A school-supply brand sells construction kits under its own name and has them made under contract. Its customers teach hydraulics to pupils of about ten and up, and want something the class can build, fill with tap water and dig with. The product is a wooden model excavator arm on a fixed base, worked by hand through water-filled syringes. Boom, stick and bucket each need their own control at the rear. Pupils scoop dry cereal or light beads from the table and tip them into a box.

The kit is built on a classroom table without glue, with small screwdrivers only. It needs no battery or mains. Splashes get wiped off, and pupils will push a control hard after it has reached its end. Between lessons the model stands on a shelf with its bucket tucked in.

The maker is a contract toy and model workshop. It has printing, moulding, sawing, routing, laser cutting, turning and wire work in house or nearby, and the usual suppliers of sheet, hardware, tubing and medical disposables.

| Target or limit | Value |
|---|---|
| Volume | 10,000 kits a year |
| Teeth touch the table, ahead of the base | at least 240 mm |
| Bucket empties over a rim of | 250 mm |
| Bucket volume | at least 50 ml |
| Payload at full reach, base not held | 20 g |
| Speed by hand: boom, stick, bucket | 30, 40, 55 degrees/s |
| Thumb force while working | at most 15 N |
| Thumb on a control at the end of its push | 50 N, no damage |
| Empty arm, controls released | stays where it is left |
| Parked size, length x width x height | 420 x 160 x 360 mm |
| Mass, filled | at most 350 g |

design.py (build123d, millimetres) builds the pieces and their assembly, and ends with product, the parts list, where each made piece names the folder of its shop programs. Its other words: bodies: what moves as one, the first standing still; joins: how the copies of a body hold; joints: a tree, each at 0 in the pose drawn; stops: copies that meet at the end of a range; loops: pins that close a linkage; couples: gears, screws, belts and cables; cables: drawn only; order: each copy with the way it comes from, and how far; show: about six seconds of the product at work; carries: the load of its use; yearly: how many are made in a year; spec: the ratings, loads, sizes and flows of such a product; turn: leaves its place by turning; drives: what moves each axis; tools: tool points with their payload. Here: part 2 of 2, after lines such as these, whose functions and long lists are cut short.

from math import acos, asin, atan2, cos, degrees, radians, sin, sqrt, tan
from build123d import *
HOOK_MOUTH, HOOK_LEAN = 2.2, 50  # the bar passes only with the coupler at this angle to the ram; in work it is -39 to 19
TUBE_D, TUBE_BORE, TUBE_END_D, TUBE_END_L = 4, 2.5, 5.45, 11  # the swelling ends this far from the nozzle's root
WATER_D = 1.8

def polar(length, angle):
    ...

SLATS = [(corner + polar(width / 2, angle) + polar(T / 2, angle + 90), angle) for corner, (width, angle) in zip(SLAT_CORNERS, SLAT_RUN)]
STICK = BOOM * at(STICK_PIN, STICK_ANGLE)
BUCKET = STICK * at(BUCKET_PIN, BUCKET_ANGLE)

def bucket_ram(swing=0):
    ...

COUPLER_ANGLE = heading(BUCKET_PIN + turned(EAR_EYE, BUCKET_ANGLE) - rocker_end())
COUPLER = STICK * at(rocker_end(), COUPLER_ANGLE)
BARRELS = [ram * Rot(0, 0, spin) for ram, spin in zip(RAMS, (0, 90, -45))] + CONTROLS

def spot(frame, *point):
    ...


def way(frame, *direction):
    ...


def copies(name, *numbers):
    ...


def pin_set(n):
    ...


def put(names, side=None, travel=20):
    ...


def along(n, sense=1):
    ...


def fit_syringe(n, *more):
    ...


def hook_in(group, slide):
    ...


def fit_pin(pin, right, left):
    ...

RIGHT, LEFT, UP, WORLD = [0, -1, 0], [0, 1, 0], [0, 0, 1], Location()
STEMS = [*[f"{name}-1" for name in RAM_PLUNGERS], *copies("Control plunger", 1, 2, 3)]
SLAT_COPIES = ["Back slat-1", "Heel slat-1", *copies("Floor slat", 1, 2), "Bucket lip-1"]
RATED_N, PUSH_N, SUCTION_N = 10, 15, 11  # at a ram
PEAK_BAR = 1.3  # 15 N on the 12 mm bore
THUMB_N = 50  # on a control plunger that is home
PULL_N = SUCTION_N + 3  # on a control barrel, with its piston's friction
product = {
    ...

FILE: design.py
    "order": [
        put("Cross member-1"), put("Skid-1", RIGHT), put("Skid-2", LEFT), put("Base screw-1", RIGHT), put("Base screw-2", LEFT),
        put("Deck-1", UP), put(copies("Base screw", 3, 4, 5, 6), UP),
        {"group": "box", "steps": [put("Box top-1"), put("Box front-1", [1, 0, 0]), put("Box rear-1", [-1, 0, 0])]},
        hook_in("@box", RIGHT),
        {"group": "foot", "steps": [put("Foot cheek-2"), put("Ram strip-1", RIGHT), put("Foot cheek-1", RIGHT), put(copies("Foot end", 1, 2), UP, 30), *fit_syringe(1), put(STEMS[0], along(1), 25)]},
        hook_in("@foot", [1, 0, 0]),
        {"group": "boom", "steps": [
            put("Boom side-2"), put([*copies("Boom spacer", 1, 2, 3, 4), "Boom paddle-1", *copies("Boom standoff", 1, 2)], RIGHT),
            put(copies("Standoff screw", 2, 4), LEFT), put("Boom side-1", RIGHT), put(copies("Standoff screw", 1, 3), RIGHT), *fit_syringe(2), put(STEMS[1], along(2), 25)]},
        put("@boom", [-0.3, 0, 1], 60),
        *fit_pin("Foot pin-1", *copies("Foot retainer", 1, 2)), *fit_pin(*pin_set(3)),
        {"group": "stick", "steps": [put("Stick side-2"), put([*copies("Stick spacer", 1, 2), "Stick paddle-1"], RIGHT), put("Stick side-1", RIGHT), *fit_syringe(3)]},
        put("@stick", way(STICK, 0, 1), 50),
        *fit_pin(*pin_set(1)), *fit_pin(*pin_set(4)),
        {"group": "bucket", "steps": [
            put("Coupler-1"),
            put(STEMS[2], way(COUPLER, 0, 1), 10) | {"turn": {"at": spot(COUPLER, 0, 0), "axis": RIGHT, "angle": round(COUPLER_ANGLE - bucket_ram()[0] - HOOK_LEAN, 1)}},
            put("Bucket ear-1", RIGHT), put("Bucket ear-2", LEFT),
            *[put(SLAT_COPIES[k], way(BUCKET, *polar(1, SLATS[k][1] - 90)), 8) for k in (0, 1)],
            put("Bucket side-2", LEFT), *[put(copy, RIGHT, 50) for copy in (*SLAT_COPIES[2:], "Bucket standoff-1")], put("Standoff screw-6", LEFT),
            put("Bucket side-1", RIGHT), put("Standoff screw-5", RIGHT)]},
        put("@bucket", along(3), 40),
        *fit_pin(*pin_set(2)),
        put("Pivot pin-5", RIGHT, 50),
        *[put(copy, side) for n, side in ((1, RIGHT), (2, LEFT)) for copy in (f"Rocker washer-{n}", f"Rocker-{n}", pin_set(5)[n])],
        # The tubes are threaded back from the rams, filled and bled before their last ends go on
        *[step for n in (4, 5, 6) for step in fit_syringe(n, STEMS[n - 1])],
        put("Tube clip-1", along(4, -1), 12),  # already threaded on the boom tube, and slid back to its end
    ],
    "show": [
        {"move": {"boom": 0, "stick": 50, "bucket": 100}, "seconds": 1},
        {"move": {"boom": -31, "stick": 45, "bucket": 100}, "seconds": 1},
        {"move": {"boom": -29.5, "stick": 35, "bucket": 50}, "seconds": 0.7},
        {"move": {"boom": -29.5, "stick": 20, "bucket": 5}, "seconds": 0.7},
        {"move": {"boom": 5, "stick": 20, "bucket": 5}, "seconds": 1},
        {"move": {"boom": 5, "stick": 40, "bucket": 100}, "seconds": 0.9},
        {"move": {"boom": 0, "stick": 0, "bucket": 0}, "seconds": 1},
    ],
    "spec": {
        "grams": 285,
        "loads": [*[{"in": barrel, "bar": PEAK_BAR} for barrel in copies("Barrel", 1, 2, 3, 4, 5, 6)],
                  {"on": "Control plunger-3", "newtons": THUMB_N, "way": [1, 0, 0]},
                  {"on": "Barrel-4", "newtons": PULL_N, "way": [-1, 0, 0]},
                  *[{"on": f"Barrel-{n}", "newtons": SUCTION_N, "way": along(n)} for n in (2, 3)]],
        "flows": [{"of": "water", "bar": PEAK_BAR, "in": spot(barrel, 0, 0, 1 - TUBE_END_L), "out": spot(barrel, 0, 0, 0), "bore": WATER_D} for barrel in BARRELS],
    },
}
